Hi, schools and robotics labs that buy from our catalogue keep asking for a servo pan and tilt mount to aim a small camera or sensor. Please design one; plan on 500 a year. It has to carry 907 g, pan through 180° and tilt from 50° below the horizon to 80° above it. Both axes should turn at 350°/s unloaded, and it should hold any of those angles for as long as it's switched on. Make the platform at least 70 × 45 mm for the usual 1/4 in camera screw, with some choice of position, since cameras don't all have the thread under their balance point.

Customers already have standard-size hobby servos, so use one per axis: 24-tooth spline, ears drilled 48.3 × 10 mm, 180° of travel, 45 g, and 0.63 N m at stall and 350°/s on 6 V. The mount bolts to a frame with our channel pattern: four 6-32 holes on a 38.1 mm circle, repeated every 19.05 mm, which gives two rows 26.94 mm apart. The frame is open between the rows. Stay within 110 mm above the frame at every tilt angle and 55 mm below it. Keep the whole thing, servos included, under 300 g.

It lives indoors on benches and students will bump it, so assume a 50 N knock in the middle of the platform's left or right side. Panning mustn't pull on the wiring, and a dead servo must be replaceable with ordinary hand tools. We're a small routing and machining shop with no moulding machine and no press brake, and one person does all the assembly.

**Design reasoning**

**What the servos must do**

The payload weighs 0.907 × 9.81 = 8.9 N. Its worst tilt is with the platform upright. With the payload at the platform's face, 28.6 mm from the axis, the torque is 8.9 × 0.0286 = 0.254 N m. The plate's own weight brings it to about 0.26 N m, or 42% of the 0.63 N m stall torque. I count a third of stall, 0.21 N m, as steady. Pan lifts nothing. A point payload of 0.907 × 0.0286² = 0.00074 kg m² reaches 350°/s in about 0.02 s at 0.21 N m.

**1. Drive both axes directly**

A 2:1 reduction would give 0.42 N m steady and hold the payload on the platform's face at any angle. It would also cut 180° to 90° and 350°/s to 175°/s, and tilt alone needs 130°. Each servo therefore turns its axis directly, through an aluminium hub with a 24-tooth socket.

**2. Hang the pan servo under the base**

The tilted platform's edge reaches 97.6 mm above the base's underside, and the servo hangs 45.9 mm below it. With the servo above the base, the head would stand about 144 mm over the frame, against 110 allowed. Four 15.875 mm standoffs carry the servo. Their spot faces leave 5.9 mm of plate, so variation in sheet thickness doesn't move the servo relative to the pan bearing.

**3. Give pan its own bearing**

With the yoke on the spline alone, a 50 N knock 92 mm higher puts 4.6 N m into the servo's shaft. A 12.7 × 19.05 mm flanged bearing, 12.7 mm above the spline, shares that moment. The spline still sees 50 × 79 / 12.7 = 310 N in a knock, and 8.9 × 28.6 / 12.7 = 20 N from the payload with the platform upright.

The hub's 12.67 mm journal slides in the bearing. Its shoulder stops 0.8 mm above the inner ring, so the centre screw clamps the hub to the shaft without loading the bearing. The shaft carries the weight, under (0.907 + 0.246) × 9.81 = 11.3 N.

**4. Support the cradle on both sides**

A one-sided arm would be simpler, but the payload would sit 27 mm from the spline and bend the servo's shaft with 8.9 × 27 = 240 N mm all the time. A yoke with a 6.35 × 12.7 mm bearing opposite the servo removes that moment: the bearing takes 5.3 N and the spline 3.6 N.

**5. Lay the tilt servo at 45°**

- **Horizontal:** its 25.4 mm wide mounting arm would stop the platform about 19° forward, and 50° is needed.
- **Vertical:** the platform would clear, but the ears reach 37 mm from the output axis. The tilt axis would rise almost 5 mm, lengthening the lever of every knock, for travel nobody asked for.
- **At 45°:** the platform tilts 63° forward, and the lowest ear corner clears the floor by 0.7 mm.

The uprights' backs slope along a line 20.5 mm from the axis, and their heads stay within that distance. The platform's underside passes at 22.25 mm, which leaves 1.75 mm and allows 98° backward.

**6. Build the frame from 6.35 mm ABS plates**

Bent aluminium needs a press brake. Flat 3.2 mm aluminium leaves under 0.2 mm each side of a 2.8 mm screw in its edge. Aluminium at 6.35 mm adds 39.6 cm³ × 1.65 g/cm³ = 65 g in the base and top plates alone, which takes the head past 300 g. ABS at 6.35 mm leaves 2 mm each side of a 2.3 mm pilot hole.

Tabs 12.7 mm long locate the plates with 0.15 mm of play per side. One screw closes each joint. Corner reliefs let the square tabs into routed slots.

**7. Let the cradle find its own line**

The servo's window is 41 × 20.5 mm around a 39.8 × 19.8 mm case. The servo's screws stay loose until the cradle is closed on the idler bearing. A driver then reaches them through holes in the bearing upright and, with the platform level, in the idler cheek. The bearing's seat is measured from the upright's inner face, so the 0.4 mm end play doesn't depend on sheet thickness.

The stub axle has a hexagonal head in a pocket of the cheek. It seats on 71 mm²; a plain 6.3 mm rod end would have 19 mm².

**8. Tie the tilt lead at both ends**

One tie holds the lead to the standoff between the uprights, and one to the base. Through one of the channel's holes, with its head below the plate, the base tie would take that hole from the frame's screw and stand 3.6 mm proud, right on the frame's row. It therefore has a hole of its own, its strap lies in a 1.1 mm deep groove in the underside, and its head sits on top. I estimate a 133 mm loop between floor and base, of which panning uses 118 mm.

**Making**

- **Routed ABS sheet:** base, yoke floor, two uprights, two cheeks and top plate. Edge pilots are drilled afterwards.
- **Turned ABS rod:** the thick spacer, because its length must be closer than sheet thickness.
- **Milled 6061-T6:** the bearing mount, with its seat bored.
- **Turned 6061-T6:** shaft hub and horn, both with broached sockets, and the stub axle from 7/16 in hexagon bar.
- **Bought:** two servos with centre screws (the customer's own), two flanged bearings, five standoffs, a nylon spacer, two cable ties and the screws. The 6-32 screws have locking patches and are tightened to 0.25 N m on ABS. Where they pass through a plate into aluminium they are 7/16 in long; behind a full 6.35 mm of plate, a 3/8 in screw would engage only 3.2 mm, less than its diameter.

**Assembly**

1. Screw the standoffs under the base. Press the pan bearing into its mount and screw the mount on top.
2. Lower the hub through the bearing. Push the pan servo into it, screw the servo to the standoffs, then tighten the centre screw.
3. Screw the yoke floor to the hub.
4. Fit the tilt servo loosely to its upright. Add the tie standoff and the lead's tie, then fit the upright to the floor.
5. Press the tilt bearing into the other upright and fit that.
6. Screw the horn to the drive cheek, and fit both to the servo.
7. Screw the stub axle to the idler cheek, add the spacers and slide it into the bearing.
8. Fit the top plate, tighten the tilt servo's lower screws, then the upper ones. Tie the lead to the base.

**Check against the brief**

- **907 g payload:** to be tested. With the load at the middle of the platform's face, the servo needs at most 42% of stall. A camera centred 35 mm higher needs about 0.57 N m upright, 91% of stall, which leaves little to move it.
- **Hold any angle:** missed at full payload. The steady torque covers about 53° either side of level, and beyond that only briefly. Over the whole range it holds about 0.72 kg at the middle of the face, or 0.32 kg centred 35 mm above it. Without power the head doesn't hold. A spring between yoke and cradle must help the platform back toward level and take all above 0.21 N m at every angle: at least 0.26 − 0.21 = 0.05 N m when it's upright, and 0.57 − 0.21 = 0.36 N m for the higher camera. It must unhook for light loads, which the servo couldn't hold against 0.36 N m.
- **Pan 180°:** met. The lead loop is to be tested.
- **Tilt 50° down, 80° up:** met, with 63° and 98°, for camera screws with heads up to 12.5 × 6.35 mm. A camera screw in the front hole is estimated to limit forward tilt to 57°. The servo can drive past these limits into the uprights, so the instructions in the box have the user limit the controller's tilt to 55° forward and 95° backward.
- **350°/s unloaded:** met by the servo's rating.
- **Platform:** met, 80 × 52 mm, with three 6.6 mm holes.
- **Height:** to be checked once the second pan bearing and servo saver are placed. Without them it's 97.6 mm above the frame and 45.9 mm below.
- **Mass:** to be confirmed by weighing. So far it's 156 g of parts plus 90 g of servos, 246 g; the spring, second pan bearing and servo saver must together stay under the 300 − 246 = 54 g left.
- **50 N knock:** missed. The pan servo may not survive 310 N on its spline. With the platform upright, the knock also twists that servo with 50 × 0.0286 = 1.4 N m, over twice its stall torque. A knock toward the idler side also pushes on the tilt servo's shaft. The servo's maker must say what that shaft takes endwise; if it's under 50 N, the idler bearing must hold the stub axle in that direction too, and be kept from pulling out of its seat, as its flange stops it only the other way. The bending of the ABS uprights at their slots and windows isn't shown, and has to be worked out before release. The pan hub must run in two bearings and be turned through a sprung servo saver that gives way below 0.63 N m and passes on no side load. Their height has to be worked out within the 110 − 97.6 = 12.4 mm left above the frame and the 55 − 45.9 = 9.1 mm left below it.
- **Channel pattern:** met. All eight holes match the pattern and are free for the frame's screws. The base tie's 1 mm strap lies 1.1 − 1 = 0.1 mm inside the underside, so the plate sits flat on the frame.
- **Servo replacement:** met with a screwdriver and cutters for the ties. Reaching the pan servo's centre screw means taking the tilt stage off first. Renewing the base tie means unbolting the base from the frame.
- **Shop without moulding machine or press brake:** met, as no part made there is moulded or bent.
- **500 a year, one assembler:** not shown. That's about ten heads a week, so the assembly has to be timed on a first batch.

The model that follows still lacks the spring and the second pan bearing with its servo saver. I won't release it until both are in and the uprights' bending has been worked out.

design.py (build123d, millimetres) builds the pieces and their assembly, and ends with product, the parts list, where each made piece names the folder of its shop programs. Its other words: bodies: what moves as one, the first standing still; joins: how the copies of a body hold; joints: a tree, each at 0 in the pose drawn; cables: drawn only; order: each copy with the way it comes from, and how far; show: about six seconds of the product at work; stands: false if it is held, hung or bolted down; mounted: what a wall, door or bench holds; in_place: wound, tied or threaded where it sits; carries: the load of its use; yearly: how many are made in a year; spec: the ratings, loads, sizes and flows of such a product; drives: what moves each axis; tools: tool points with their payload. Part 1 of 2:

FILE: design.py
from math import cos, radians, sin, sqrt, tan

from build123d import *


PAN = 66  # tilt axis from the base's long side; neutral is 90
TILT = 41  # platform forward of level
PAN_TRAVEL = 180
TILT_FORWARD, TILT_BACK = 63, 98  # from level; the servo turns 180, but just beyond these the platform meets the uprights
# A camera screw's head, up to 12.5 across and 6.35 high, clears this range in the middle and rear holes; in the front hole it meets the servo at 57 forward.

# Sheet, tabs and slots; the sheet's grained face looks up or outward on every plate
SHEET = 6.35  # 6.03 to 6.67 as delivered; the slots follow this size, so set it to each delivery; neither axis's end play depends on it
TAB_L = 12.7
TAB_PLAY = 0.15  # each side of a tab in its slot
LEAD_IN = 0.4  # chamfer on tabs, slots and bores
SLOT_MOUTH_R = 1  # corner of a slot's lead-in
RELIEF_D = 1.6  # lets a square tab into a routed corner
RELIEF_IN = 0.5  # the relief's centre from both walls
INSIDE_R = 1.7  # routed inside corners

# Screws: 6-32 UNC machine screws and No. 4 tapping screws
NO6_D, NO6_PITCH, NO6_L = 3.505, 0.794, 9.525
NO6_LONG_L = 11.11  # through a plate into aluminium, where the 3/8 in screw would hold by less than its diameter
NO6_HEAD_D, NO6_HEAD_H = 6.7, 2.3
NO6_CLEAR, NO6_TAP_DRILL = 3.9, 2.7
NO4_D, NO4_PITCH, NO4_L, NO4_SHORT_L = 2.845, 1.058, 12.7, 9.525
NO4_PAN_D, NO4_PAN_H = 5.6, 2
NO4_TRUSS_D, NO4_TRUSS_H = 6.5, 1.7
NO4_WASHER_D, NO4_WASHER_T = 7.1, 0.8  # captive under the truss head; it keeps the tip inside the upright
FLAT_D, FLAT_L, FLAT_HEAD_D = 2.9, 13, 5.5  # ISO 7050 ST2.9, the 90 degree twin of the 82 degree No. 4
NO4_CLEAR, NO4_PILOT, NO4_SINK_D = 3.3, 2.3, 6.3
EDGE_PILOT_DEPTH = 8
DRILL_POINT = 118
CENTRE_D, CENTRE_PITCH, CENTRE_L = 2.6, 0.9, 8  # the servo's own horn screw
CENTRE_HEAD_D, CENTRE_HEAD_H = 5, 1.8
CENTRE_CLEAR, CENTRE_PILOT = 2.8, 2.1

# Standard-size servo; heights count from the top of its ears
CASE_L, CASE_W, CASE_R = 39.8, 19.8, 1.6
CASE_MID = 10  # the case's middle from the output axis
CASE_DOWN, CASE_UP = 30, 3.6
CASE_SEAMS, SEAM_W, CASE_EDGE = (-6.9, -26), 0.15, 0.4
EAR_L, EAR_W, EAR_T, EAR_R = 54, 19, 2.5, 1.5
EAR_PITCH_L, EAR_PITCH_W, EAR_HOLE, EAR_GAP = 48.3, 10, 4.4, 2.8
RIB_L, RIB_W, RIB_H = 5.5, 1.6, 2.2
COVER_D, COVER_W, COVER_END, COVER_H, COVER_R = 19, 17, 23.8, 6.8, 0.8
BUMP_AT, BUMP_D = 20.3, 12
PANEL_FROM, PANEL_H = 11.5, 7.3
LABEL_RIM, LABEL_DEPTH = 0.7, 0.2  # the panel's recess for the label
COLLAR_D, COLLAR_H = 13, 9.3
SHAFT_D, SHAFT_FOOT, SHAFT_TOP = 5.8, 4.5, 13.2
SPLINE_TEETH, SPLINE_D, SPLINE_ROOT, SPLINE_L = 24, 5.76, 5.14, 3.4  # 24-tooth standard servo spline
SPLINE_NOSE = 0.3  # plain end of the shaft
CASE_SCREW_D, CASE_SCREW_H, CASE_SCREW_PROUD, CASE_SCREW_IN = 4, 1.5, 0.5, 2.2
CASE_SCREW_SHANK, CASE_SCREW_PITCH, CASE_SCREW_L = 2, 0.4, 27
GROMMET_L, GROMMET_W, GROMMET_H, GROMMET_UP = 2, 3.4, 5.6, 4.5
WIRE_D, WIRE_PITCH, WIRE_BEND = 1.3, 1.35, 4.8
PLUG_L, PLUG_W, PLUG_T, PLUG_PITCH = 14, 7.9, 2.7, 2.54  # three-pin servo plug
SERVO_GRAMS, STALL_NM, SERVO_SPEED = 45, 0.63, 350  # HS-5485HB at 6 V; the 0.94 N m metal-geared standard servo takes the same holes and spline

# Base plate: its spare holes belong to the channel's 1.5 in circles, which repeat every 3/4 in
BASE_L, BASE_W, BASE_R = 76.2, 38.1, 5
BASE_BORE = 14.3
CHANNEL_PCD, CHANNEL_STEP, CHANNEL_HOLE = 38.1, 19.05, 3.7
STANDOFF_D, STANDOFF_L, STANDOFF_EDGE = 6.35, 15.875, 0.2
SPOT_FACE_D, SPOT_FACE_T = 6.5, 5.9  # the standoffs' seats leave this much of any sheet, which fixes the servo's height under the bearing

# Pan bearing (inch series, 1/2 x 3/4, flanged) and its mount
PAN_BORE, PAN_OD, PAN_WIDTH, PAN_FLANGE_D, PAN_FLANGE_T = 12.7, 19.05, 3.97, 21, 1
MOUNT_T, MOUNT_RING_D, MOUNT_ARM_W, MOUNT_LUG, MOUNT_R = 3.175, 22.86, 6, 6.35, 3.6
MOUNT_EDGE = 0.2
MOUNT_SEAT = PAN_OD - 0.01  # bored; light, for the thin ring, which is captive between its flange and the hub's shoulder
SEAT_LEAD_IN = 0.3
SCALLOP_GAP = 0.5  # round the heads of the two standoff screws beside the ring

# Shaft hub and horn, with the 0.770 in hub pattern
HUB_PCD, HUB_HOLES = 19.56, 8
FLANGE_D, HUB_FLANGE_T = 25.4, 5.08
HUB_L, HUB_SHOULDER_D = 25.3, 14.3  # the hub is screwed down on the end of the pan servo's shaft; its journal slides in the bearing, which takes the side load
HUB_SHOULDER_GAP = 0.8  # over the inner ring, so that the tight centre screw loads neither this bearing nor the servo's
JOURNAL_D = PAN_BORE - 0.03  # slip fit
SOCKET_DEPTH, SOCKET_BORE, SPLINE_PLAY = SPLINE_L, 5.3, 0.02  # a push fit on the 24-tooth spline
UNDERCUT_D, UNDERCUT_W = 6.2, 0.5  # at the socket's floor, where the broach runs out
SCREW_WELL_D = 6.5
PILOT_H, PILOT_PLAY = 1, 0.3
TURNED_CHAMFER = 0.3

# Yoke
GAP = 31.75  # between the uprights
FLOOR_W = 44
FLOOR_BORE = 9.5
AXIS_UP = 39.3  # tilt axis above the floor's underside
FOOT_W, FOOT_UNDER, FOOT_R = 49.5, 3.175, 3.2
HEEL_OVER, HEEL_R = 2, 2
BACK_OFF, CROWN_R, BROW_R = 20.5, 18, 8  # back and head stay this near the tilt axis: the platform clears them by twice the servo's play
SLANT = 45  # of the tilt servo
ARM_L, ARM_W, ARM_R = 58.4, 25.4, 4.5
WINDOW_L, WINDOW_W, WINDOW_R = 41, 20.5, 0.9  # takes any standard servo, with room to line it up with the idler bearing
NOTCH_W, NOTCH_L = 2.9, 5.7
TRIANGLE_OVER, TRIANGLE_OFF = 3.5, 16  # from the floor's top, and from the arm's middle
TRIANGLE_BACK, TRIANGLE_TOP = 8, -21.5  # from the tilt axis; its tip is cut off under the tie standoff
LIGHTENING_W, LIGHTENING_END, LIGHTENING_R = 10.2, 31, 2.5
LIGHTENING_START = 10.5
ACCESS_D = 5.1  # passes a No. 1 driver to the servo's screws
ACCESS_OUT = 0.6  # the lower pair lies beyond its screws, to keep a web; the driver leans one degree
TIE_AT = (7, -15.5)  # from the tilt axis; close under the servo, so that a camera screw's head passes outside it

# The tilt lead, and the cable ties that hold it to the tie standoff and to the base
LEAD_BEHIND = 16.4  # it passes the servo's rear corner here
LEAD_BEND = 6.2  # at the tie standoff
LOOP_OUT, LOOP_ASIDE = 70, 14  # the slack loop's reach behind the pan axis, and toward the idler side
STRAP_W, STRAP_T, STRAP_BUNDLE = 2.5, 1, 8
STRAP_HEAD_L, STRAP_HEAD_W, STRAP_HEAD_H = 5, 4.7, 3.6
STRAP_GROOVE_W, STRAP_GROOVE_T = 3.175, 1.1  # in the base's underside; it keeps the base tie's strap off the frame

# Tilt bearing (FR188), stub axle and spacers
TILT_BORE, TILT_OD, TILT_WIDTH, TILT_FLANGE_D, TILT_FLANGE_T = 6.35, 12.7, 4.76, 13.9, 1.14
TILT_SEAT = TILT_OD - 0.07  # reamed, a press fit in ABS; the spacers keep the flange in its recess
RECESS_D, TILT_SEAT_L = 15.9, 4.15  # the recess's floor counts from the smooth face, and leaves 0.4 of end play at the spacers
SEAT_LEAD_ANGLE = 60
STUB_D, STUB_L = TILT_BORE - 0.03, 15.875  # a slip fit, right through the inner ring
STUB_AF, STUB_HEAD_D, STUB_HEAD_T = 11.11, 12.2, 2.4  # its head: 7/16 in hexagon bar, the corners turned off
STUB_SEAT_D = 10.3  # the head's face on the cheek, inside its lead-in
STUB_THREAD_L, STUB_DRILL_L = 9, 11.5
POCKET_AF = 11.25  # in the idler cheek; it centres the head and keeps it from turning
THICK_SPACER_D, THICK_SPACER_BORE, THICK_SPACER_T = 12.7, 6.7, 6.35  # parted from rod, to a closer length than the sheet holds
THIN_SPACER_D, THIN_SPACER_BORE, THIN_SPACER_T = 9.525, 6.5, 3.175

# Cradle
CHEEK_GAP = 62.23  # between the cheeks' smooth faces
CHEEK_D, CHEEK_BORE = 45.7, 12.7
CHEEK_ACCESS_D = 6  # in the idler cheek, in line with the servo's upper screws when the platform is level
NECK_W, FLARE = 37, 41  # the cheek widens from its neck at this angle
TAB_FROM = 10.3
PLATFORM_UP = 28.6  # the platform's face above the tilt axis
TOP_L, TOP_W, TOP_R = 80, 52, 3.2
PAYLOAD_D, PAYLOAD_HOLES = 6.6, (10.2, 0, -20)  # clearance for 1/4-20 camera screws
PAYLOAD_KG, KNOCK_N = 0.907, 50

# Worked out from the sizes above
EAR_Z = CASE_SCREW_PROUD + CASE_DOWN
BASE_TOP = EAR_Z + STANDOFF_L + SPOT_FACE_T
BASE_Z = BASE_TOP - SHEET
PAN_BEARING_TOP = BASE_TOP + MOUNT_T + PAN_FLANGE_T
HUB_Z = EAR_Z + SHAFT_TOP - SOCKET_DEPTH
JOURNAL_L = PAN_BEARING_TOP + HUB_SHOULDER_GAP - HUB_Z
FLOOR_Z = HUB_Z + HUB_L
AXIS_Z = FLOOR_Z + AXIS_UP
UPRIGHT_OUT = GAP / 2 + SHEET
CHEEK_SPAN = CHEEK_GAP + SHEET
CHEEK_IN = CHEEK_GAP / 2
CHEEK_OUT = CHEEK_IN + SHEET
SHOULDER = PLATFORM_UP - SHEET
WEB = CHEEK_IN - GAP / 2 - SHAFT_TOP  # under the centre screw's head
HORN_L = SOCKET_DEPTH + WEB
SOCKET_TEETH_L = SOCKET_DEPTH - UNDERCUT_W
RECESS_DEPTH = SHEET - TILT_SEAT_L
TILT_BEARING_FACE = GAP / 2 + TILT_SEAT_L + TILT_FLANGE_T
STUB_TOP = STUB_L + STUB_HEAD_T
FLAT_HEAD_SUNK = (NO4_SINK_D - FLAT_HEAD_D) / 2
SLOT_L, SLOT_W = TAB_L + 2 * TAB_PLAY, SHEET + 2 * TAB_PLAY
FLOOR_MID = SHEET / 2 - AXIS_UP  # in an upright, from the tilt axis
LEAD_X = CASE_DOWN - GROMMET_UP - GAP / 2  # along the tilt axis: where the lead leaves the servo
STRAP_X = LEAD_X - LEAD_BEND - STRAP_W / 2
LEAD_TIED = (STANDOFF_D + WIRE_PITCH) / 2  # the tied lead, behind the standoff's axis
SIDES = (-1, 1)
CORNERS = [(-1, -1), (1, -1), (1, 1), (-1, 1)]


def square_pattern(pcd):
    return [(i * pcd / sqrt(8), j * pcd / sqrt(8)) for i, j in CORNERS]


def on_arm(along, across):
    """A place in an upright: along the servo toward its motor end, and square to that, upward."""
    c, s = cos(radians(SLANT)), sin(radians(SLANT))
    return (-along * c - across * s, -along * s + across * c)


def relief_centres(corners):
    """corners: each inside corner's x and y, and the signs of the way into the open."""
    return [(x + i * RELIEF_IN, y + j * RELIEF_IN) for x, y, i, j in corners]


def slot_corners(length, width):
    return [(i * length / 2, j * width / 2, -i, -j) for i, j in CORNERS]


EAR_HOLES = [(CASE_MID + i * EAR_PITCH_L / 2, j * EAR_PITCH_W / 2) for i, j in CORNERS]
CASE_SCREWS = [(CASE_MID + i * (CASE_L / 2 - CASE_SCREW_IN), j * (CASE_W / 2 - CASE_SCREW_IN)) for i, j in CORNERS]
MOUNT_HOLES = square_pattern(CHANNEL_PCD)
HUB_SCREWS = square_pattern(HUB_PCD)
CHANNEL_HALF = CHANNEL_PCD / sqrt(8)
SPARE_HOLES = [(i * x, j * CHANNEL_HALF) for i, j in CORNERS for x in (2 * CHANNEL_STEP - CHANNEL_HALF, CHANNEL_STEP + CHANNEL_HALF)]
ANCHOR_HOLE = (-CHANNEL_STEP, CHANNEL_HALF)  # the base tie's own, at the rear left, midway between a mount hole and a spare hole
FLOOR_ROOTS = [(i * GAP / 2, j * (FLOOR_W / 2 - TAB_L), i, -j) for i, j in CORNERS]
UPRIGHT_SLOTS = [(i * (FLOOR_W - TAB_L) / 2, FLOOR_MID) for i in SIDES]
SERVO_PILOTS = [on_arm(*p) for p in EAR_HOLES]
UPPER_ACCESS = [on_arm(x, y) for x, y in EAR_HOLES if x < 0]
ACCESS_HOLES = UPPER_ACCESS + [on_arm(x + ACCESS_OUT, y) for x, y in EAR_HOLES if x > 0]
CHEEK_ACCESS = [(-x, y) for x, y in UPPER_ACCESS]  # seen from the smooth face
CHEEK_ROOTS = [(i * TAB_FROM, SHOULDER, -i, 1) for i in SIDES]
TOP_SLOTS = [(i * CHEEK_SPAN / 2, j * (TAB_FROM + TAB_L / 2)) for i, j in CORNERS]
TOP_SCREWS = [(i * CHEEK_SPAN / 2, 0) for i in SIDES]
ON_Z = (Align.CENTER, Align.CENTER, Align.MIN)


def at_points(sketch, points):
    """The sketch's vertices at these places."""
    return [min(sketch.vertices(), key=lambda v: (Vector(v) - Vector(p)).length) for p in points]


def slot_cutter(length, width):
    """A tab's slot through the sheet, with corner reliefs, and a lead-in on the upper side."""
    with BuildPart() as slot:
        with BuildSketch():
            Rectangle(length, width)
            with Locations(*relief_centres(slot_corners(length, width))):
                Circle(RELIEF_D / 2)
        extrude(amount=SHEET)
        with BuildSketch(Plane.XY.offset(SHEET)):
            RectangleRounded(length + 2 * LEAD_IN, width + 2 * LEAD_IN, SLOT_MOUTH_R)
        extrude(amount=-LEAD_IN, taper=45)
    return slot.part


def blind_hole(d, depth):
    """A drilled hole with its point, from z = 0 downward."""
    r = d / 2
    with BuildPart() as hole:
        with BuildSketch(Plane.XZ):
            Polygon((0, 0), (0, -depth - r / tan(radians(DRILL_POINT / 2))), (r, -depth), (r, 0), align=None)
        revolve(axis=Axis.Z)
    return hole.part


def edge_pilot():
    """For a No. 4 screw in a plate's edge."""
    return blind_hole(NO4_PILOT, EDGE_PILOT_DEPTH)


def serration(tip_d, root_d):
    """The corners of the servo's spline."""
    step = radians(180 / SPLINE_TEETH)
    return [(d / 2 * cos(k * step), d / 2 * sin(k * step)) for k, d in enumerate([tip_d, root_d] * SPLINE_TEETH)]


SOCKET_TEETH = serration(SPLINE_D + SPLINE_PLAY, SPLINE_ROOT + SPLINE_PLAY)


def make_base_plate():
    """The smooth face is up; the textured top lies on z = 0."""
    with BuildPart() as base:
        with BuildSketch():
            RectangleRounded(BASE_L, BASE_W, BASE_R)
        extrude(amount=SHEET)
        Hole(BASE_BORE / 2)
        with Locations(*SPARE_HOLES):
            Hole(CHANNEL_HOLE / 2)
        with Locations((ANCHOR_HOLE[0], -ANCHOR_HOLE[1])):  # the plate is turned over in the assembly
            Hole(CHANNEL_HOLE / 2)
        with Locations((ANCHOR_HOLE[0], -ANCHOR_HOLE[1], SHEET)):
            Box(STRAP_GROOVE_W, BASE_W / 2, STRAP_GROOVE_T, align=(Align.CENTER, Align.MAX, Align.MAX), mode=Mode.SUBTRACT)
        with Locations(*[(x, y, SHEET) for x, y in EAR_HOLES]):
            CounterBoreHole(NO6_CLEAR / 2, SPOT_FACE_D / 2, SHEET - SPOT_FACE_T)
        with Locations(*MOUNT_HOLES):
            Hole(NO6_D / 2)  # tapped 6-32 through the whole sheet
    return base.part


def mount_outline():
    with BuildSketch() as outline:
        Circle(MOUNT_RING_D / 2)
        for angle in (45, -45):
            Rectangle(CHANNEL_PCD, MOUNT_ARM_W, rotation=angle)
        with Locations(*MOUNT_HOLES):
            Rectangle(MOUNT_LUG, MOUNT_LUG)
        fillet([v for v in outline.vertices() if Vector(v).length < CHANNEL_PCD / 2 - MOUNT_LUG / 8], MOUNT_R)
        with Locations(*[(x, y) for x, y in EAR_HOLES if x < 0]):
            Circle(NO6_HEAD_D / 2 + SCALLOP_GAP, mode=Mode.SUBTRACT)
    return outline.sketch


def make_bearing_mount():
    with BuildPart() as mount:
        extrude(mount_outline(), MOUNT_T)
        chamfer(mount.edges().group_by(Axis.Z)[-1], MOUNT_EDGE)
        with Locations((0, 0, MOUNT_T)):
            CounterSinkHole(MOUNT_SEAT / 2, MOUNT_SEAT / 2 + SEAT_LEAD_IN, counter_sink_angle=90)
        with Locations(*MOUNT_HOLES):
            Hole(NO6_CLEAR / 2)
    return mount.part


def socket_profile(top):
    """Half section of the bore of hub and horn, from the top down to the spline socket's mouth."""
    c, well, seat = TURNED_CHAMFER, SCREW_WELL_D / 2, SOCKET_DEPTH + WEB
    mouth = [(well + c, top), (well, top - c)] if top - seat > well + c else [(well, top)]
    return [*mouth, (well, seat), (CENTRE_CLEAR / 2, seat), (CENTRE_CLEAR / 2, SOCKET_DEPTH), (UNDERCUT_D / 2, SOCKET_DEPTH),
            (UNDERCUT_D / 2, SOCKET_TEETH_L), (SOCKET_BORE / 2, SOCKET_TEETH_L), (SOCKET_BORE / 2, LEAD_IN), (SOCKET_BORE / 2 + LEAD_IN, 0)]


def flange_profile(face, thickness, pilot_d):
    """Half section of a flange and the pilot on its face, from under the rim upward."""
    c, rim, pilot = TURNED_CHAMFER, FLANGE_D / 2, pilot_d / 2
    return [(rim - c, face - thickness), (rim, face - thickness + c), (rim, face - c), (rim - c, face),
            (pilot, face), (pilot, face + PILOT_H - c), (pilot - c, face + PILOT_H)]


HUB_SHANK = [(JOURNAL_D / 2 - LEAD_IN, 0), (JOURNAL_D / 2, LEAD_IN), (JOURNAL_D / 2, JOURNAL_L),
             (HUB_SHOULDER_D / 2, JOURNAL_L), (HUB_SHOULDER_D / 2, HUB_L - HUB_FLANGE_T)]
HUB_FLANGE = flange_profile(HUB_L, HUB_FLANGE_T, FLOOR_BORE - PILOT_PLAY)
HORN_FLANGE = flange_profile(HORN_L, HORN_L, CHEEK_BORE - PILOT_PLAY)
HUB_TAPS = [(p.position.X, p.position.Y) for p in PolarLocations(HUB_PCD / 2, HUB_HOLES)]


def splined_hub(outside, top, taps):
    with BuildPart() as hub:
        with BuildSketch(Plane.XZ):
            Polygon(*outside, *socket_profile(top), align=None)
        revolve(axis=Axis.Z)
        with BuildSketch():
            Polygon(*SOCKET_TEETH, align=None)
        extrude(amount=SOCKET_TEETH_L, mode=Mode.SUBTRACT)
        with Locations(*taps):
            Hole(NO6_D / 2)  # tapped 6-32
    return hub.part


def make_shaft_hub():
    return splined_hub(HUB_SHANK + HUB_FLANGE, HUB_L + PILOT_H, HUB_TAPS)


def make_horn():
    return splined_hub(HORN_FLANGE, HORN_L + PILOT_H, HUB_SCREWS)


def floor_outline():
    with BuildSketch() as outline:
        Rectangle(2 * UPRIGHT_OUT, FLOOR_W)
        with GridLocations(GAP + SHEET, 0, 2, 1):
            Rectangle(SHEET, FLOOR_W - 2 * TAB_L, mode=Mode.SUBTRACT)
        chamfer([v for v in outline.vertices() if abs(v.X) > GAP / 2 + SHEET / 2], LEAD_IN)
    return outline.sketch


def make_yoke_floor():
    with BuildPart() as floor:
        extrude(floor_outline(), SHEET)
        with Locations(*relief_centres(FLOOR_ROOTS)):
            Hole(RELIEF_D / 2)
        with Locations((0, 0, SHEET)):
            CounterSinkHole(FLOOR_BORE / 2, FLOOR_BORE / 2 + LEAD_IN, counter_sink_angle=90)
        with Locations(*HUB_SCREWS):
            Hole(NO6_CLEAR / 2)
        with Locations(*[Location((i * GAP / 2, 0, SHEET / 2), (0, i * 90, 0)) for i in SIDES]):
            add(edge_pilot(), mode=Mode.SUBTRACT)
    return floor.part


def upright_outline():
    """The tilt axis is the origin. The back leans in, so that the platform swings past it."""
    sole, heel = -AXIS_UP - FOOT_UNDER, SHEET + HEEL_OVER - AXIS_UP
    nose, brow = on_arm(CASE_MID + ARM_L / 2, ARM_W / 2), on_arm(CASE_MID - ARM_L / 2, ARM_W / 2)
    lean, end = radians(TILT_BACK - 90), ARM_L / 2 - CASE_MID
    crown = on_arm(-end, (end * cos(radians(SLANT) + lean) - BACK_OFF) / sin(radians(SLANT) + lean))
    chin = (-FOOT_W / 2, nose[1] - (-FOOT_W / 2 - nose[0]) / tan(radians(SLANT)))
    ankle = (crown[0] - (crown[1] - heel) * tan(lean), heel)
    toes = [(i * FOOT_W / 2, sole) for i in SIDES]
    with BuildSketch() as outline:
        Polygon(*toes, (FOOT_W / 2, heel), ankle, crown, brow, nose, chin, align=None)
        for points, radius in (([*toes, chin], FOOT_R), ([nose], ARM_R), ([brow], BROW_R), ([crown], CROWN_R), ([(FOOT_W / 2, heel)], HEEL_R), ([ankle], INSIDE_R)):
            fillet(at_points(outline, points), radius)
    return outline.sketch


def triangle_window():
    low = SHEET + TRIANGLE_OVER - AXIS_UP
    drop, slope = TRIANGLE_OFF / cos(radians(SLANT)), tan(radians(SLANT))
    with BuildSketch() as window:
        Polygon(((low + drop) / slope, low), (TRIANGLE_BACK, low), (TRIANGLE_BACK, TRIANGLE_TOP), ((TRIANGLE_TOP + drop) / slope, TRIANGLE_TOP), align=None)
        fillet(window.vertices(), INSIDE_R)
    return window.sketch


def servo_window():
    with BuildSketch() as window:
        with Locations(on_arm(CASE_MID, 0)):
            RectangleRounded(WINDOW_L, WINDOW_W, WINDOW_R, rotation=SLANT)
            RectangleRounded(WINDOW_L + 2 * NOTCH_L, NOTCH_W, WINDOW_R, rotation=SLANT)
    return window.sketch


def lightening_window():
    with BuildSketch() as window:
        with Locations(on_arm((LIGHTENING_START + LIGHTENING_END) / 2, 0)):
            RectangleRounded(LIGHTENING_END - LIGHTENING_START, LIGHTENING_W, LIGHTENING_R, rotation=SLANT)
    return window.sketch


def upright_blank(smooth_face):
    """What both uprights share. The floor's tabs enter from the smooth face."""
    with BuildPart() as upright:
        extrude(upright_outline(), SHEET)
        extrude(triangle_window(), SHEET, mode=Mode.SUBTRACT)
        with Locations(smooth_face):
            with Locations(*[(x, y * smooth_face.y_dir.Y, -SHEET) for x, y in UPRIGHT_SLOTS]):
                add(slot_cutter(SLOT_L, SLOT_W), mode=Mode.SUBTRACT)
        with Locations((0, FLOOR_MID)):
            Hole(NO4_CLEAR / 2)
        with Locations(TIE_AT):
            Hole(NO6_CLEAR / 2)
    return upright.part


def make_servo_upright():
    with BuildPart() as upright:
        add(upright_blank(Plane.XY.offset(SHEET)))
        extrude(servo_window(), SHEET, mode=Mode.SUBTRACT)
        with Locations(*SERVO_PILOTS):
            Hole(NO4_PILOT / 2)
    return upright.part


def make_bearing_upright():
    with BuildPart() as upright:
        add(upright_blank(Plane((0, 0, 0), (1, 0, 0), (0, 0, -1))))
        extrude(lightening_window(), SHEET, mode=Mode.SUBTRACT)
        with Locations(*ACCESS_HOLES):
            Hole(ACCESS_D / 2)
        with Locations((0, 0, SHEET)):
            Hole(RECESS_D / 2, RECESS_DEPTH)
        with Locations((0, 0, SHEET - RECESS_DEPTH)):
            CounterSinkHole(TILT_SEAT / 2, TILT_SEAT / 2 + SEAT_LEAD_IN, counter_sink_angle=SEAT_LEAD_ANGLE)
    return upright.part


def cheek_outline():
    """The tilt axis is the origin."""
    edge, neck = TAB_FROM + TAB_L, sqrt(CHEEK_D**2 - NECK_W**2) / 2
    flared = neck + (edge - NECK_W / 2) / tan(radians(FLARE))
    half = [(NECK_W / 2, neck), (edge, flared), (edge, PLATFORM_UP), (TAB_FROM, PLATFORM_UP), (TAB_FROM, SHOULDER)]
    with BuildSketch() as outline:
        with BuildLine():
            Polyline(*half, *[(-x, y) for x, y in reversed(half)])
            ThreePointArc((-NECK_W / 2, neck), (0, -CHEEK_D / 2), (NECK_W / 2, neck))
        make_face()
        fillet(at_points(outline, [(i * NECK_W / 2, neck) for i in SIDES]), INSIDE_R)
        chamfer(outline.vertices().group_by(Axis.Y)[-1], LEAD_IN)
    return outline.sketch


def cheek_blank():
    with BuildPart() as cheek:
        extrude(cheek_outline(), SHEET, dir=(0, 0, 1))
        with Locations(*relief_centres(CHEEK_ROOTS)):
            Hole(RELIEF_D / 2)
        with Locations(Location((0, SHOULDER, SHEET / 2), (-90, 0, 0))):
            add(edge_pilot(), mode=Mode.SUBTRACT)
    return cheek.part


def make_drive_cheek():
    with BuildPart() as cheek:
        add(cheek_blank())
        with Locations((0, 0, SHEET)):
            CounterSinkHole(CHEEK_BORE / 2, CHEEK_BORE / 2 + LEAD_IN, counter_sink_angle=90)
        with Locations(*HUB_SCREWS):
            Hole(NO6_CLEAR / 2)
    return cheek.part


def stub_pocket():
    with BuildSketch() as pocket:
        RegularPolygon(POCKET_AF / 2, 6, major_radius=False)
        fillet(pocket.vertices(), INSIDE_R)
    return pocket.sketch


def make_idler_cheek():
    """The smooth face is up."""
    with BuildPart() as cheek:
        add(cheek_blank())
        with BuildSketch(Plane.XY.offset(SHEET)):
            add(stub_pocket())
        extrude(amount=-STUB_HEAD_T, mode=Mode.SUBTRACT)
        Hole(NO6_CLEAR / 2)
        with Locations(*CHEEK_ACCESS):
            Hole(CHEEK_ACCESS_D / 2)
    return cheek.part


def make_top_plate():
    """The smooth face is up; the platform's face lies on z = 0."""
    with BuildPart() as top:
        with BuildSketch():
            RectangleRounded(TOP_L, TOP_W, TOP_R)
        extrude(amount=SHEET)
        with Locations(*TOP_SLOTS):
            add(slot_cutter(SLOT_W, SLOT_L), mode=Mode.SUBTRACT)
        with Locations(*[(0, y) for y in PAYLOAD_HOLES]):
            Hole(PAYLOAD_D / 2)
        with Locations(*[Location((x, y, 0), (180, 0, 0)) for x, y in TOP_SCREWS]):
            CounterSinkHole(NO4_CLEAR / 2, NO4_SINK_D / 2, counter_sink_angle=90)
    return top.part


def sleeve(outside, bore, length, edge=0):
    with BuildPart() as part:
        Cylinder(outside / 2, length, align=ON_Z)
        if edge:
            chamfer(part.edges().filter_by(GeomType.CIRCLE), edge)
        Hole(bore / 2)
    return part.part


def make_thick_spacer():
    with BuildPart() as spacer:
        Cylinder(THICK_SPACER_D / 2, THICK_SPACER_T, align=ON_Z)
        with Locations((0, 0, THICK_SPACER_T)):
            CounterSinkHole(THICK_SPACER_BORE / 2, THICK_SPACER_BORE / 2 + LEAD_IN, counter_sink_angle=90)
    return spacer.part


STUB_JOURNAL = [(STUB_D / 2 - LEAD_IN, 0), (STUB_D / 2, LEAD_IN), (STUB_D / 2, STUB_L), (STUB_HEAD_D / 2, STUB_L)]
STUB_HEAD = [(STUB_HEAD_D / 2, STUB_TOP - (STUB_HEAD_D - STUB_SEAT_D) / 2), (STUB_SEAT_D / 2, STUB_TOP)]


def make_stub_axle():
    """The journal's tip lies on z = 0."""
    with BuildPart() as stub:
        with BuildSketch(Plane.XZ):
            Polygon((0, 0), *STUB_JOURNAL, *STUB_HEAD, (0, STUB_TOP), align=None)
        revolve(axis=Axis.Z)
        with BuildSketch():
            RegularPolygon(STUB_AF / 2, 6, major_radius=False)
        extrude(amount=STUB_TOP, mode=Mode.INTERSECT)
        with Locations((0, 0, STUB_TOP)):
            Hole(NO6_D / 2, STUB_THREAD_L)  # tapped 6-32
            add(blind_hole(NO6_TAP_DRILL, STUB_DRILL_L), mode=Mode.SUBTRACT)
    return stub.part


def make_thin_spacer():
    return sleeve(THIN_SPACER_D, THIN_SPACER_BORE, THIN_SPACER_T)


def make_pan_standoff():
    return sleeve(STANDOFF_D, NO6_D, STANDOFF_L, STANDOFF_EDGE)


def make_tie_standoff():
    return sleeve(STANDOFF_D, NO6_D, GAP, STANDOFF_EDGE)


def inner_ring(bore, outside, width):
    """The flanged face of a bearing lies on z = 0, and the bearing below it."""
    with BuildPart() as ring:
        with BuildSketch():
            Circle((bore + 0.28 * (outside - bore)) / 2)
            Circle(bore / 2, mode=Mode.SUBTRACT)
        extrude(amount=-width)
        chamfer(ring.edges().filter_by(GeomType.CIRCLE).group_by(SortBy.RADIUS)[0], 0.25)
    return ring.part


def outer_ring(bore, outside, width, flange_d, flange_t):
    """With both shields, which lie a little below the rings' faces."""
    lip, land, sunk = (bore + 0.28 * (outside - bore)) / 2 + 0.03, (bore + 0.74 * (outside - bore)) / 2, 0.25
    with BuildPart() as ring:
        with BuildSketch(Plane.XZ):
            Polygon((land, 0), (land, -sunk), (lip, -sunk), (lip, sunk - width), (land, sunk - width), (land, -width),
                    (outside / 2 - 0.15, -width), (outside / 2, 0.15 - width), (outside / 2, -flange_t), (flange_d / 2, -flange_t), (flange_d / 2, 0), align=None)
        revolve(axis=Axis.Z)
    return ring.part


def make_pan_inner_ring():
    return inner_ring(PAN_BORE, PAN_OD, PAN_WIDTH)


def make_pan_outer_ring():
    return outer_ring(PAN_BORE, PAN_OD, PAN_WIDTH, PAN_FLANGE_D, PAN_FLANGE_T)


def make_tilt_inner_ring():
    return inner_ring(TILT_BORE, TILT_OD, TILT_WIDTH)


def make_tilt_outer_ring():
    return outer_ring(TILT_BORE, TILT_OD, TILT_WIDTH, TILT_FLANGE_D, TILT_FLANGE_T)


def cross_recess(span):
    """A Phillips recess, from z = 0 downward."""
    with BuildPart() as recess:
        with BuildSketch():
            for angle in (0, 90):
                Rectangle(span, span / 4.5, rotation=angle)
            Rectangle(span / 2.6, span / 2.6, rotation=45)
        extrude(amount=-span / 2)
        Cone(span / 7, span / 2, span / 2, align=(Align.CENTER, Align.CENTER, Align.MAX), mode=Mode.INTERSECT)
    return recess.part


def screw_tip(d, length, tapping):
    """Half section of a shank's end: chamfered, or with a tapping screw's blunt lead."""
    tip, taper = (d * 0.35, d * 0.45) if tapping else (d * 0.38, d * 0.12)
    return [(0, -length), (tip, -length), (d / 2, taper - length)]


def domed_screw(d, length, head_d, head_h, rim, tapping=False):
    """The head bears on z = 0; rim is the height of its side, which blends into the crown."""
    with BuildPart() as screw:
        with BuildSketch(Plane.XZ) as section:
            with BuildLine():
                Polyline((0, head_h), *screw_tip(d, length, tapping), (d / 2, 0), (head_d / 2, 0), (head_d / 2, rim))
                TangentArc((0, head_h), (head_d / 2, rim), tangent=(1, 0))
            make_face()
            fillet(at_points(section, [(head_d / 2, rim)]), rim)
        revolve(axis=Axis.Z)
        with Locations((0, 0, head_h)):
            add(cross_recess(head_d * 0.56), mode=Mode.SUBTRACT)
    return screw.part


def make_machine_screw():
    return domed_screw(NO6_D, NO6_L, NO6_HEAD_D, NO6_HEAD_H, 1)


def make_long_screw():
    return domed_screw(NO6_D, NO6_LONG_L, NO6_HEAD_D, NO6_HEAD_H, 1)


def make_floor_screw():
    return domed_screw(NO4_D, NO4_L, NO4_PAN_D, NO4_PAN_H, 0.9, tapping=True)


def make_truss_screw():
    """Its captive washer bears on z = 0."""
    with BuildPart() as screw:
        Cylinder(NO4_WASHER_D / 2, NO4_WASHER_T, align=ON_Z)
        with Locations((0, 0, NO4_WASHER_T)):
            add(domed_screw(NO4_D, NO4_SHORT_L, NO4_TRUSS_D, NO4_TRUSS_H, 0.4, tapping=True))
    return screw.part


def make_centre_screw():
    return domed_screw(CENTRE_D, CENTRE_L, CENTRE_HEAD_D, CENTRE_HEAD_H, 0.8, tapping=True)


def make_case_screw():
    return domed_screw(CASE_SCREW_SHANK, CASE_SCREW_L, CASE_SCREW_D, CASE_SCREW_H, 0.9)


def make_flat_screw():
    r, head = FLAT_D / 2, FLAT_HEAD_D / 2
    with BuildPart() as screw:
        with BuildSketch(Plane.XZ):
            Polygon((0, 0), *screw_tip(FLAT_D, FLAT_L, True), (r, r - head), (head, 0), align=None)
        revolve(axis=Axis.Z)
        add(cross_recess(FLAT_HEAD_D * 0.6), mode=Mode.SUBTRACT)
    return screw.part


def tie_head():
    """A cable tie's head, below z = 0; the strap's inner face comes down at x = 0."""
    with BuildPart() as head:
        with Locations((-STRAP_T / 2, 0, -STRAP_HEAD_H / 2)):
            Box(STRAP_HEAD_L, STRAP_HEAD_W, STRAP_HEAD_H)
            fillet(head.edges().filter_by(Axis.Z), STRAP_HEAD_L / 5)
            fillet(head.faces().sort_by(Axis.Z)[0].edges(), STRAP_T / 3)
            Box(STRAP_T * 2, STRAP_W + 0.6, STRAP_HEAD_H, mode=Mode.SUBTRACT)  # the slot for the tail
            Box(STRAP_T, STRAP_W, STRAP_HEAD_H)  # the tail, cut flush
    return head.part


def make_cable_tie():
    r = STRAP_BUNDLE / 2
    with BuildPart() as tie:
        with Locations((-r, 0, -r)):
            add(tie_head())
        with BuildSketch(Plane.XZ):  # the strap leaves the head sideways and comes back down into it
            Circle(r + STRAP_T)
            with Locations((-(r + STRAP_T) / 2, -(r + STRAP_T) / 2)):
                Rectangle(r + STRAP_T, r + STRAP_T)
            Circle(r, mode=Mode.SUBTRACT)
            with Locations((-r / 2, -r / 2)):
                Rectangle(r, r, mode=Mode.SUBTRACT)
        extrude(amount=STRAP_W / 2, both=True)
    return tie.part


def make_base_tie():
    """Through its own hole, whose axis is z, and round the base's edge and the lead; the base's underside is z = 0. The head is on top."""
    near, far = sqrt(CHANNEL_HOLE**2 - STRAP_W**2) / 2, BASE_W / 2 - CHANNEL_HALF + WIRE_PITCH
    with BuildPart() as tie:
        with Locations(Location((far, 0, SHEET), (0, 180, 0))):
            add(tie_head())
        with BuildSketch(Plane.XZ):
            with Locations(((near + far) / 2, (SHEET + STRAP_GROOVE_T) / 2)):
                RectangleRounded(far - near + 2 * STRAP_T, SHEET - STRAP_GROOVE_T + 2 * STRAP_T, STRAP_T)
                Rectangle(far - near, SHEET - STRAP_GROOVE_T, mode=Mode.SUBTRACT)
        extrude(amount=STRAP_W / 2, both=True)
    return tie.part


def make_servo_case():
    """The output's axis is z, the ears' top is z = 0, and the motor's end points to +x."""
    near = CASE_MID - CASE_L / 2
    with BuildPart() as case:
        with BuildSketch(Plane.XY.offset(-CASE_DOWN)):
            with Locations((CASE_MID, 0)):
                RectangleRounded(CASE_L, CASE_W, CASE_R)
        extrude(amount=CASE_DOWN + CASE_UP)
        chamfer(case.edges().group_by(Axis.Z)[0] + case.edges().group_by(Axis.Z)[-1], CASE_EDGE)
        for z in CASE_SEAMS:
            with BuildSketch(Plane.XY.offset(z)):
                with Locations((CASE_MID, 0)):
                    Rectangle(CASE_L + 1, CASE_W + 1)
                    RectangleRounded(CASE_L - 2 * SEAM_W, CASE_W - 2 * SEAM_W, CASE_R, mode=Mode.SUBTRACT)
            extrude(amount=SEAM_W, mode=Mode.SUBTRACT)
        with BuildSketch():  # ears with open holes
            with Locations((CASE_MID, 0)):
                RectangleRounded(EAR_L, EAR_W, EAR_R)
                with GridLocations(EAR_L, EAR_PITCH_W, 2, 2):
                    Rectangle(EAR_L - EAR_PITCH_L, EAR_GAP, mode=Mode.SUBTRACT)
            with Locations(*EAR_HOLES):
                Circle(EAR_HOLE / 2, mode=Mode.SUBTRACT)
        extrude(amount=-EAR_T)
        with BuildSketch(Plane.XZ):  # a rib on each ear
            Polygon((near - RIB_L, 0), (near + CASE_L + RIB_L, 0), (near + CASE_L, RIB_H), (near, RIB_H), align=None)
        extrude(amount=RIB_W / 2, both=True)
        with BuildSketch(Plane.XY.offset(CASE_UP)):  # cover over the gears
            Circle(COVER_D / 2)
            RectangleRounded(COVER_END, COVER_W, COVER_R, align=(Align.MIN, Align.CENTER))
            with Locations((BUMP_AT, 0)):
                Circle(BUMP_D / 2)
        extrude(amount=COVER_H - CASE_UP)
        with BuildSketch(Plane.XY.offset(COVER_H)):
            with Locations((PANEL_FROM, 0)):
                RectangleRounded(COVER_END - PANEL_FROM, COVER_W, COVER_R, align=(Align.MIN, Align.CENTER))
        extrude(amount=PANEL_H - COVER_H)
        with BuildSketch(Plane.XY.offset(PANEL_H)):
            with Locations(((PANEL_FROM + COVER_END) / 2, 0)):
                Rectangle(COVER_END - PANEL_FROM - 2 * LABEL_RIM, COVER_W - 2 * LABEL_RIM)
        extrude(amount=-LABEL_DEPTH, mode=Mode.SUBTRACT)
        with Locations((0, 0, COVER_H)):
            Cylinder(COLLAR_D / 2, COLLAR_H - COVER_H, align=ON_Z)
        chamfer(case.edges().group_by(Axis.Z)[-1], COVER_R)
        with Locations((0, 0, SHAFT_FOOT)):
            Cylinder(SHAFT_D / 2 + 0.03, COLLAR_H, align=ON_Z, mode=Mode.SUBTRACT)
        with Locations((near, 0, GROMMET_UP - CASE_DOWN)):
            Box(GROMMET_L, GROMMET_W, GROMMET_H, align=(Align.MAX, Align.CENTER, Align.CENTER))
        with Locations(*[(x, y, -CASE_DOWN) for x, y in CASE_SCREWS]):
            Cylinder(CASE_SCREW_D / 2 + 0.4, CASE_SCREW_H - CASE_SCREW_PROUD, align=ON_Z, mode=Mode.SUBTRACT)
            Cylinder(CASE_SCREW_SHANK / 2, CASE_SCREW_L + CASE_SCREW_H + 1, align=ON_Z, mode=Mode.SUBTRACT)
    return case.part


def make_servo_output():
    with BuildPart() as output:
        with Locations((0, 0, SHAFT_FOOT)):
            Cylinder(SHAFT_D / 2, SHAFT_TOP - SPLINE_L - SHAFT_FOOT, align=ON_Z)
        with BuildSketch(Plane.XY.offset(SHAFT_TOP - SPLINE_L)):
            Polygon(*serration(SPLINE_D, SPLINE_ROOT), align=None)
        extrude(amount=SPLINE_L - SPLINE_NOSE)
        with Locations((0, 0, SHAFT_TOP - SPLINE_NOSE)):
            Cone(SPLINE_ROOT / 2 - 0.05, SPLINE_ROOT / 2 - 0.3, SPLINE_NOSE, align=ON_Z)
        with Locations((0, 0, SHAFT_TOP)):
            Hole(CENTRE_PILOT / 2, CENTRE_L - 0.5)
    return output.part


def make_servo_plug():
    """The wires enter at x = 0; two bevelled edges key it."""
    with BuildPart() as plug:
        Box(PLUG_L, PLUG_W, PLUG_T, align=(Align.MIN, Align.CENTER, Align.MIN))
        chamfer(plug.edges().filter_by(Axis.X).group_by(Axis.Z)[-1], 0.6)
        with Locations(*[(PLUG_L, k * PLUG_PITCH, PLUG_T / 2) for k in (-1, 0, 1)]):
            Box(PLUG_L / 2, 0.9, 0.9, align=(Align.MAX, Align.CENTER, Align.CENTER), mode=Mode.SUBTRACT)
    return plug.part

# Frames. A plate that stands on edge has its x along the yoke's y, and its thickness along the tilt axis.
FLIP = Rot(180, 0, 0)
YOKE = Rot(0, 0, PAN)
UPRIGHTS = YOKE * Pos(0, 0, AXIS_Z) * Plane.YZ.location
CRADLE = YOKE * Pos(0, 0, AXIS_Z) * Rot(TILT, 0, 0)
CHEEKS = CRADLE * Plane.YZ.location
PAN_SERVO = Pos(0, 0, EAR_Z)
TILT_SERVO = UPRIGHTS * Pos(0, 0, -GAP / 2) * Rot(0, 0, 180 + SLANT) * FLIP
TILT_OUTPUT = CHEEKS * Pos(0, 0, -GAP / 2) * FLIP
BEHIND = Rot(0, 0, 30)  # the leads lie behind the pan servo
PLUGS = [BEHIND * Pos(8, 52, 0) * Rot(0, 0, 90), BEHIND * Pos(20, 52, 0) * Rot(0, 0, 90)]

if __name__ == "__main__":
    machine_screw, long_screw, case_screw, centre_screw = make_machine_screw(), make_long_screw(), make_case_screw(), make_centre_screw()
    floor_screw, truss_screw, flat_screw = make_floor_screw(), make_truss_screw(), make_flat_screw()
    case, output, standoff, plug = make_servo_case(), make_servo_output(), make_pan_standoff(), make_servo_plug()
    assembly = Compound(children=[
        Pos(0, 0, BASE_TOP) * FLIP * make_base_plate(),  # Base plate-1
        Pos(0, 0, BASE_TOP) * make_bearing_mount(),  # Bearing mount-1
        Pos(0, 0, PAN_BEARING_TOP) * make_pan_outer_ring(),  # Pan bearing outer ring-1
        Pos(0, 0, PAN_BEARING_TOP) * make_pan_inner_ring(),  # Pan bearing inner ring-1
        *[Pos(x, y, EAR_Z) * standoff for x, y in EAR_HOLES],  # Pan standoff
        PAN_SERVO * case,  # Servo case-1
        YOKE * PAN_SERVO * output,  # Servo output-1
        TILT_SERVO * case,  # Servo case-2
        TILT_OUTPUT * output,  # Servo output-2
        *[servo * Pos(x, y, CASE_SCREW_H - EAR_Z) * FLIP * case_screw for servo in (PAN_SERVO, TILT_SERVO) for x, y in CASE_SCREWS],  # Servo case screw
        *[place * plug for place in PLUGS],  # Servo plug
        *[place * Pos(0, 0, SHAFT_TOP + WEB) * centre_screw for place in (YOKE * PAN_SERVO, TILT_OUTPUT)],  # Centre screw
        YOKE * Pos(0, 0, HUB_Z) * make_shaft_hub(),  # Shaft hub-1
        YOKE * Pos(0, 0, FLOOR_Z + SHEET) * FLIP * make_yoke_floor(),  # Yoke floor-1
        UPRIGHTS * Pos(0, 0, -UPRIGHT_OUT) * make_servo_upright(),  # Servo upright-1
        UPRIGHTS * Pos(0, 0, GAP / 2) * make_bearing_upright(),  # Bearing upright-1
        UPRIGHTS * Pos(*TIE_AT, -GAP / 2) * make_tie_standoff(),  # Tie standoff-1
        UPRIGHTS * Pos(*TIE_AT, STRAP_X) * Pos((STRAP_BUNDLE - STANDOFF_D) / 2, 0, 0) * Rot(-90, 0, 0) * make_cable_tie(),  # Cable tie-1
        Pos(*ANCHOR_HOLE, BASE_Z) * Rot(0, 0, 90) * make_base_tie(),  # Base tie-1
        UPRIGHTS * Pos(0, 0, TILT_BEARING_FACE) * make_tilt_outer_ring(),  # Tilt bearing outer ring-1
        UPRIGHTS * Pos(0, 0, TILT_BEARING_FACE) * make_tilt_inner_ring(),  # Tilt bearing inner ring-1
        TILT_OUTPUT * Pos(0, 0, SHAFT_TOP - SOCKET_DEPTH) * make_horn(),  # Horn-1
        CHEEKS * Pos(0, 0, -CHEEK_OUT) * make_drive_cheek(),  # Drive cheek-1
        CHEEKS * Pos(0, 0, CHEEK_OUT) * Rot(0, 180, 0) * make_idler_cheek(),  # Idler cheek-1
        CHEEKS * Pos(0, 0, CHEEK_IN - STUB_L) * make_stub_axle(),  # Stub axle-1
        CHEEKS * Pos(0, 0, CHEEK_IN - THICK_SPACER_T) * make_thick_spacer(),  # Thick spacer-1
        CHEEKS * Pos(0, 0, CHEEK_IN - THICK_SPACER_T - THIN_SPACER_T) * make_thin_spacer(),  # Thin spacer-1
        CRADLE * Pos(0, 0, PLATFORM_UP) * Rot(0, 180, 0) * make_top_plate(),  # Top plate-1
        *[Pos(x, y, BASE_TOP + MOUNT_T) * machine_screw for x, y in MOUNT_HOLES],  # Machine screw
        *[Pos(x, y, EAR_Z - EAR_T) * FLIP * machine_screw for x, y in EAR_HOLES],  # Machine screw
        *[Pos(x, y, BASE_TOP) * long_screw for x, y in EAR_HOLES],  # Long screw
        *[YOKE * Pos(x, y, FLOOR_Z + SHEET) * long_screw for x, y in HUB_SCREWS],  # Long screw
        *[CHEEKS * Pos(x, y, -CHEEK_OUT) * FLIP * long_screw for x, y in HUB_SCREWS],  # Long screw
        UPRIGHTS * Pos(*TIE_AT, -UPRIGHT_OUT) * FLIP * long_screw,  # Long screw-13
        UPRIGHTS * Pos(*TIE_AT, UPRIGHT_OUT) * long_screw,  # Long screw-14
        CHEEKS * Pos(0, 0, CHEEK_OUT) * long_screw,  # Long screw-15
        UPRIGHTS * Pos(0, FLOOR_MID, -UPRIGHT_OUT) * FLIP * floor_screw,  # Floor screw-1
        UPRIGHTS * Pos(0, FLOOR_MID, UPRIGHT_OUT) * floor_screw,  # Floor screw-2
        *[TILT_SERVO * Pos(x, y, -EAR_T) * FLIP * truss_screw for x, y in EAR_HOLES],  # Truss screw
        *[CRADLE * Pos(x, y, PLATFORM_UP - FLAT_HEAD_SUNK) * flat_screw for x, y in TOP_SCREWS],  # Flat screw
    ])


def point(frame, *xyz):
    return [round(v, 3) for v in (frame * Pos(*xyz)).position]


def way(frame, *xyz):
    return [round(v, 5) for v in ((frame * Pos(*xyz)).position - frame.position).normalized()]


def copies(name, first, last):
    return [f"{name}-{k}" for k in range(first, last + 1)]


def thread(male, d, pitch, start, end, x=0, y=0):
    return {"male": male, "d": d, "pitch": pitch, "from": [x, y, start], "to": [x, y, end]}


def tapped(holes, start, end):
    return [thread(False, NO6_D, NO6_PITCH, start, end, x, y) for x, y in holes]


def put(names, direction, travel):
    return {"put": names if isinstance(names, list) else [names], "from": direction, "travel": travel}


UP, DOWN = [0, 0, 1], [0, 0, -1]
IDLER_SIDE, DRIVE_SIDE, PLATFORM_WAY = way(YOKE, 1, 0, 0), way(YOKE, -1, 0, 0), way(CRADLE, 0, 0, 1)
ABS = {"material": "ABS", "finish": "black plastic"}
ALUMINIUM = {"material": "aluminium 6061-T6", "finish": "aluminium"}
SERVO = "hobby servo standard HS-5485HB, digital, 24-tooth spline, 180 deg, 6 V, 0.63 N m"
PAN_BEARING = {"bought": "flanged ball bearing 12.7 x 19.05 x 3.97, shielded", "material": "bearing steel 100Cr6", "finish": "steel"}
TILT_BEARING = {"bought": "flanged ball bearing FR188ZZ 6.35 x 12.7 x 4.76", "material": "bearing steel 100Cr6", "finish": "steel"}
BLACK_STEEL = {"material": "steel", "finish": "blackened steel"}
CABLE_TIE = "cable tie 2.5 x 100, nylon, 80 N"
BRIGHT_STEEL = {"material": "steel", "finish": "zinc steel"}

# The leads' ways, each stop as body, frame, place, heading and the step from one wire to the next
LEAD_EXIT = (CASE_MID - CASE_L / 2 - GROMMET_L, 0, GROMMET_UP - CASE_DOWN)
LEAD_FLOOR = FLOOR_Z + SHEET + WIRE_PITCH / 2 + 0.1
LEAD_DOWN = STRAP_X - STRAP_W / 2 - LEAD_BEND
AT_TIE = YOKE * Pos(0, TIE_AT[0] + LEAD_TIED, AXIS_Z + TIE_AT[1])
AT_ANCHOR = Pos(ANCHOR_HOLE[0], (BASE_W + WIRE_PITCH) / 2, BASE_Z + SHEET / 2)
ALONG_X, ALONG_Z = (WIRE_PITCH, 0, 0), (0, 0, WIRE_PITCH)


def into_plug(plug):
    return ("base", plug, (0, 0, PLUG_T / 2), (1, 0, 0), (0, -PLUG_PITCH, 0))


PAN_LEAD = [
    ("base", PAN_SERVO, LEAD_EXIT, (-1, 0, 0), ALONG_Z),
    ("base", PAN_SERVO, (LEAD_EXIT[0] - WIRE_BEND, WIRE_BEND, LEAD_EXIT[2]), (0, 1, 0), ALONG_Z),
    ("base", BEHIND, (-1, 30, 3), (0.6, 1, -0.1), (0.9, -0.5, 1)),
    into_plug(PLUGS[0])]
TILT_LEAD = [
    ("yoke", TILT_SERVO, LEAD_EXIT, (-1, 0, 0), (0, 0, -WIRE_PITCH)),
    ("yoke", TILT_SERVO, (LEAD_EXIT[0] - WIRE_BEND, -WIRE_BEND, LEAD_EXIT[2]), (0, -1, 0), (0, 0, -WIRE_PITCH)),
    ("yoke", YOKE, (LEAD_X, LEAD_BEHIND, AXIS_Z + 2), (0, -0.1, -1), ALONG_X),
    ("yoke", AT_TIE, (LEAD_X, 0, LEAD_BEND), (0, 0, -1), ALONG_X),
    ("yoke", AT_TIE, (STRAP_X + STRAP_W / 2, 0, 0), (-1, 0, 0), (0, 0, -WIRE_PITCH)),
    ("yoke", AT_TIE, (STRAP_X - STRAP_W / 2, 0, 0), (-1, 0, 0), (0, 0, -WIRE_PITCH)),
    ("yoke", AT_TIE, (LEAD_DOWN, 0, -LEAD_BEND), (0, 0, -1), ALONG_X),
    ("yoke", YOKE, (LEAD_DOWN, FLOOR_W / 2 - 2, LEAD_FLOOR), (0, 1, 0), ALONG_X),
    ("yoke", YOKE, (LEAD_DOWN + 3, FLOOR_W / 2 + 12, LEAD_FLOOR + 1), (0.4, 1, 0.1), (1.3, -0.5, 0)),
    ("yoke", YOKE, (LOOP_ASIDE, LOOP_OUT, LEAD_FLOOR + 2), (0.5, 1, -0.3), (1.25, -0.6, 0)),
    # The loop from the floor to the base tie is 133 long and lies above the base's underside; the pan travel takes up 118. Its legs are drawn with yoke and base
    ("base", BEHIND, (-22, LOOP_OUT, BASE_TOP), (0, -1, -0.3), (1.3, -0.15, 0.5)),
    ("base", AT_ANCHOR, (-25.6, 12, 0), (0.5, -1, 0), (0.7, 0.35, 1.15)),
    ("base", AT_ANCHOR, (-STRAP_W, 0, 0), (1, 0, 0), ALONG_Z),
    ("base", AT_ANCHOR, (STRAP_W, 0, 0), (1, 0, 0), ALONG_Z),
    ("base", AT_ANCHOR, (14, 7, -6), (0.6, 0.6, -1), (0.8, 0.5, 1)),
    ("base", BEHIND, (15, 36, 16), (0.2, 0.3, -1), (1.5, 0, 0.3)),
    into_plug(PLUGS[1])]


def wires(lead):
    """Ground, supply and signal, side by side."""
    return [{"d": WIRE_D, "finish": f"{colour} plastic",
             "through": [[body, point(frame, *(Vector(at) + Vector(step) * k)), way(frame, *heading)] for body, frame, at, heading, step in lead]}
            for k, colour in ((-1, "black"), (0, "red"), (1, "yellow"))]


product = {
    "name": "Direct-drive pan and tilt head",
    "yearly": 500,
    "pieces": {
        "Base plate": {"folder": "base_plate", **ABS, "threads": tapped(MOUNT_HOLES, SHEET, 0)},
        "Yoke floor": {"folder": "yoke_floor", **ABS},
        "Servo upright": {"folder": "servo_upright", **ABS},
        "Bearing upright": {"folder": "bearing_upright", **ABS},
        "Drive cheek": {"folder": "drive_cheek", **ABS},
        "Idler cheek": {"folder": "idler_cheek", **ABS},
        "Top plate": {"folder": "top_plate", **ABS},
        "Thick spacer": {"folder": "thick_spacer", **ABS},
        "Bearing mount": {"folder": "bearing_mount", **ALUMINIUM},
        "Shaft hub": {"folder": "shaft_hub", **ALUMINIUM, "threads": tapped(HUB_TAPS, HUB_L, HUB_L - HUB_FLANGE_T)},
        "Horn": {"folder": "horn", **ALUMINIUM, "threads": tapped(HUB_SCREWS, HORN_L, 0)},
        "Stub axle": {"folder": "stub_axle", **ALUMINIUM, "threads": tapped([(0, 0)], STUB_TOP, STUB_TOP - STUB_THREAD_L)},
        "Servo case": {"bought": SERVO, "material": "PA6-GF30", "finish": "black plastic", "grams": SERVO_GRAMS - 3,
                       "threads": [thread(False, CASE_SCREW_SHANK, CASE_SCREW_PITCH, CASE_SEAMS[0], 0, x, y) for x, y in CASE_SCREWS]},
        "Servo output": {"bought": SERVO, "material": "PA6-GF30", "finish": "black plastic", "grams": 0.6},
        "Servo case screw": {"bought": SERVO, **BRIGHT_STEEL, "grams": 0.6,  # the servo's own, which close its case
                             "threads": [thread(True, CASE_SCREW_SHANK, CASE_SCREW_PITCH, -CASE_SCREW_L * 2 / 3, -CASE_SCREW_L)]},
        "Servo plug": {"bought": "servo plug, 3 pins at 2.54, keyed, 3 A", "material": "PA6", "finish": "black plastic", "grams": 0.4},  # comes crimped on the servo's lead
        "Pan bearing outer ring": {**PAN_BEARING, "grams": 2.6},
        "Pan bearing inner ring": {**PAN_BEARING, "grams": 1},
        "Tilt bearing outer ring": {**TILT_BEARING, "grams": 1.7},
        "Tilt bearing inner ring": {**TILT_BEARING, "grams": 0.6},
        "Pan standoff": {"bought": "round aluminium standoff 6-32, 1/4 x 5/8 in", **ALUMINIUM, "threads": tapped([(0, 0)], STANDOFF_L, 0)},
        "Tie standoff": {"bought": "round aluminium standoff 6-32, 1/4 x 1-1/4 in", **ALUMINIUM, "threads": tapped([(0, 0)], GAP, 0)},
        "Thin spacer": {"bought": "nylon spacer 1/4 x 3/8 x 1/8 in", "material": "PA6", "finish": "white plastic"},
        "Cable tie": {"bought": CABLE_TIE, "material": "PA6", "finish": "black plastic"},
        "Base tie": {"bought": f"{CABLE_TIE}, tied round a plate", "material": "PA6", "finish": "black plastic"},
        "Machine screw": {"bought": "pan head screw 6-32 x 3/8 in, cross recess, nylon locking patch", **BRIGHT_STEEL, "threads": [thread(True, NO6_D, NO6_PITCH, 0, -NO6_L)]},
        "Long screw": {"bought": "pan head screw 6-32 x 7/16 in, cross recess, nylon locking patch", **BRIGHT_STEEL, "threads": [thread(True, NO6_D, NO6_PITCH, 0, -NO6_LONG_L)]},
        "Floor screw": {"bought": "pan head tapping screw No. 4 x 1/2 in, type B, cross recess", **BLACK_STEEL, "threads": [thread(True, NO4_D, -NO4_PITCH, 0, -NO4_L)]},
        "Truss screw": {"bought": "truss head tapping screw No. 4 x 3/8 in, type B, cross recess, with captive washer", **BLACK_STEEL,
                        "threads": [thread(True, NO4_D, -NO4_PITCH, 0, NO4_WASHER_T - NO4_SHORT_L)]},
        "Flat screw": {"bought": "countersunk tapping screw ISO 7050 ST2.9 x 13 F, cross recess", **BLACK_STEEL, "threads": [thread(True, FLAT_D, -NO4_PITCH, (FLAT_D - FLAT_HEAD_D) / 2, -FLAT_L)]},
        "Centre screw": {"bought": "pan head tapping screw 2.6 x 8, cross recess", **BLACK_STEEL, "threads": [thread(True, CENTRE_D, -CENTRE_PITCH, 0, -CENTRE_L)]},
    },
    "bodies": {
        "base": ["Base plate-1"],
        "yoke": ["Shaft hub-1", "Servo output-1", "Centre screw-1", "Pan bearing inner ring-1", "Yoke floor-1", "Servo upright-1", "Bearing upright-1",
                 "Tie standoff-1", "Cable tie-1", "Tilt bearing outer ring-1", "Servo case-2", *copies("Servo case screw", 5, 8), *copies("Long screw", 5, 8),
                 *copies("Long screw", 13, 14), *copies("Floor screw", 1, 2), *copies("Truss screw", 1, 4)],
        "cradle": ["Top plate-1", "Drive cheek-1", "Idler cheek-1", "Horn-1", "Servo output-2", "Centre screw-2", "Stub axle-1", "Thick spacer-1", "Thin spacer-1",
                   "Tilt bearing inner ring-1", *copies("Long screw", 9, 12), "Long screw-15", *copies("Flat screw", 1, 2)],
    },
    "joins": [["Pan bearing outer ring-1", "Bearing mount-1", "press"], ["Tilt bearing outer ring-1", "Bearing upright-1", "press"],
              ["Cable tie-1", "Tie standoff-1", "tie"], ["Base tie-1", "Base plate-1", "tie"]],
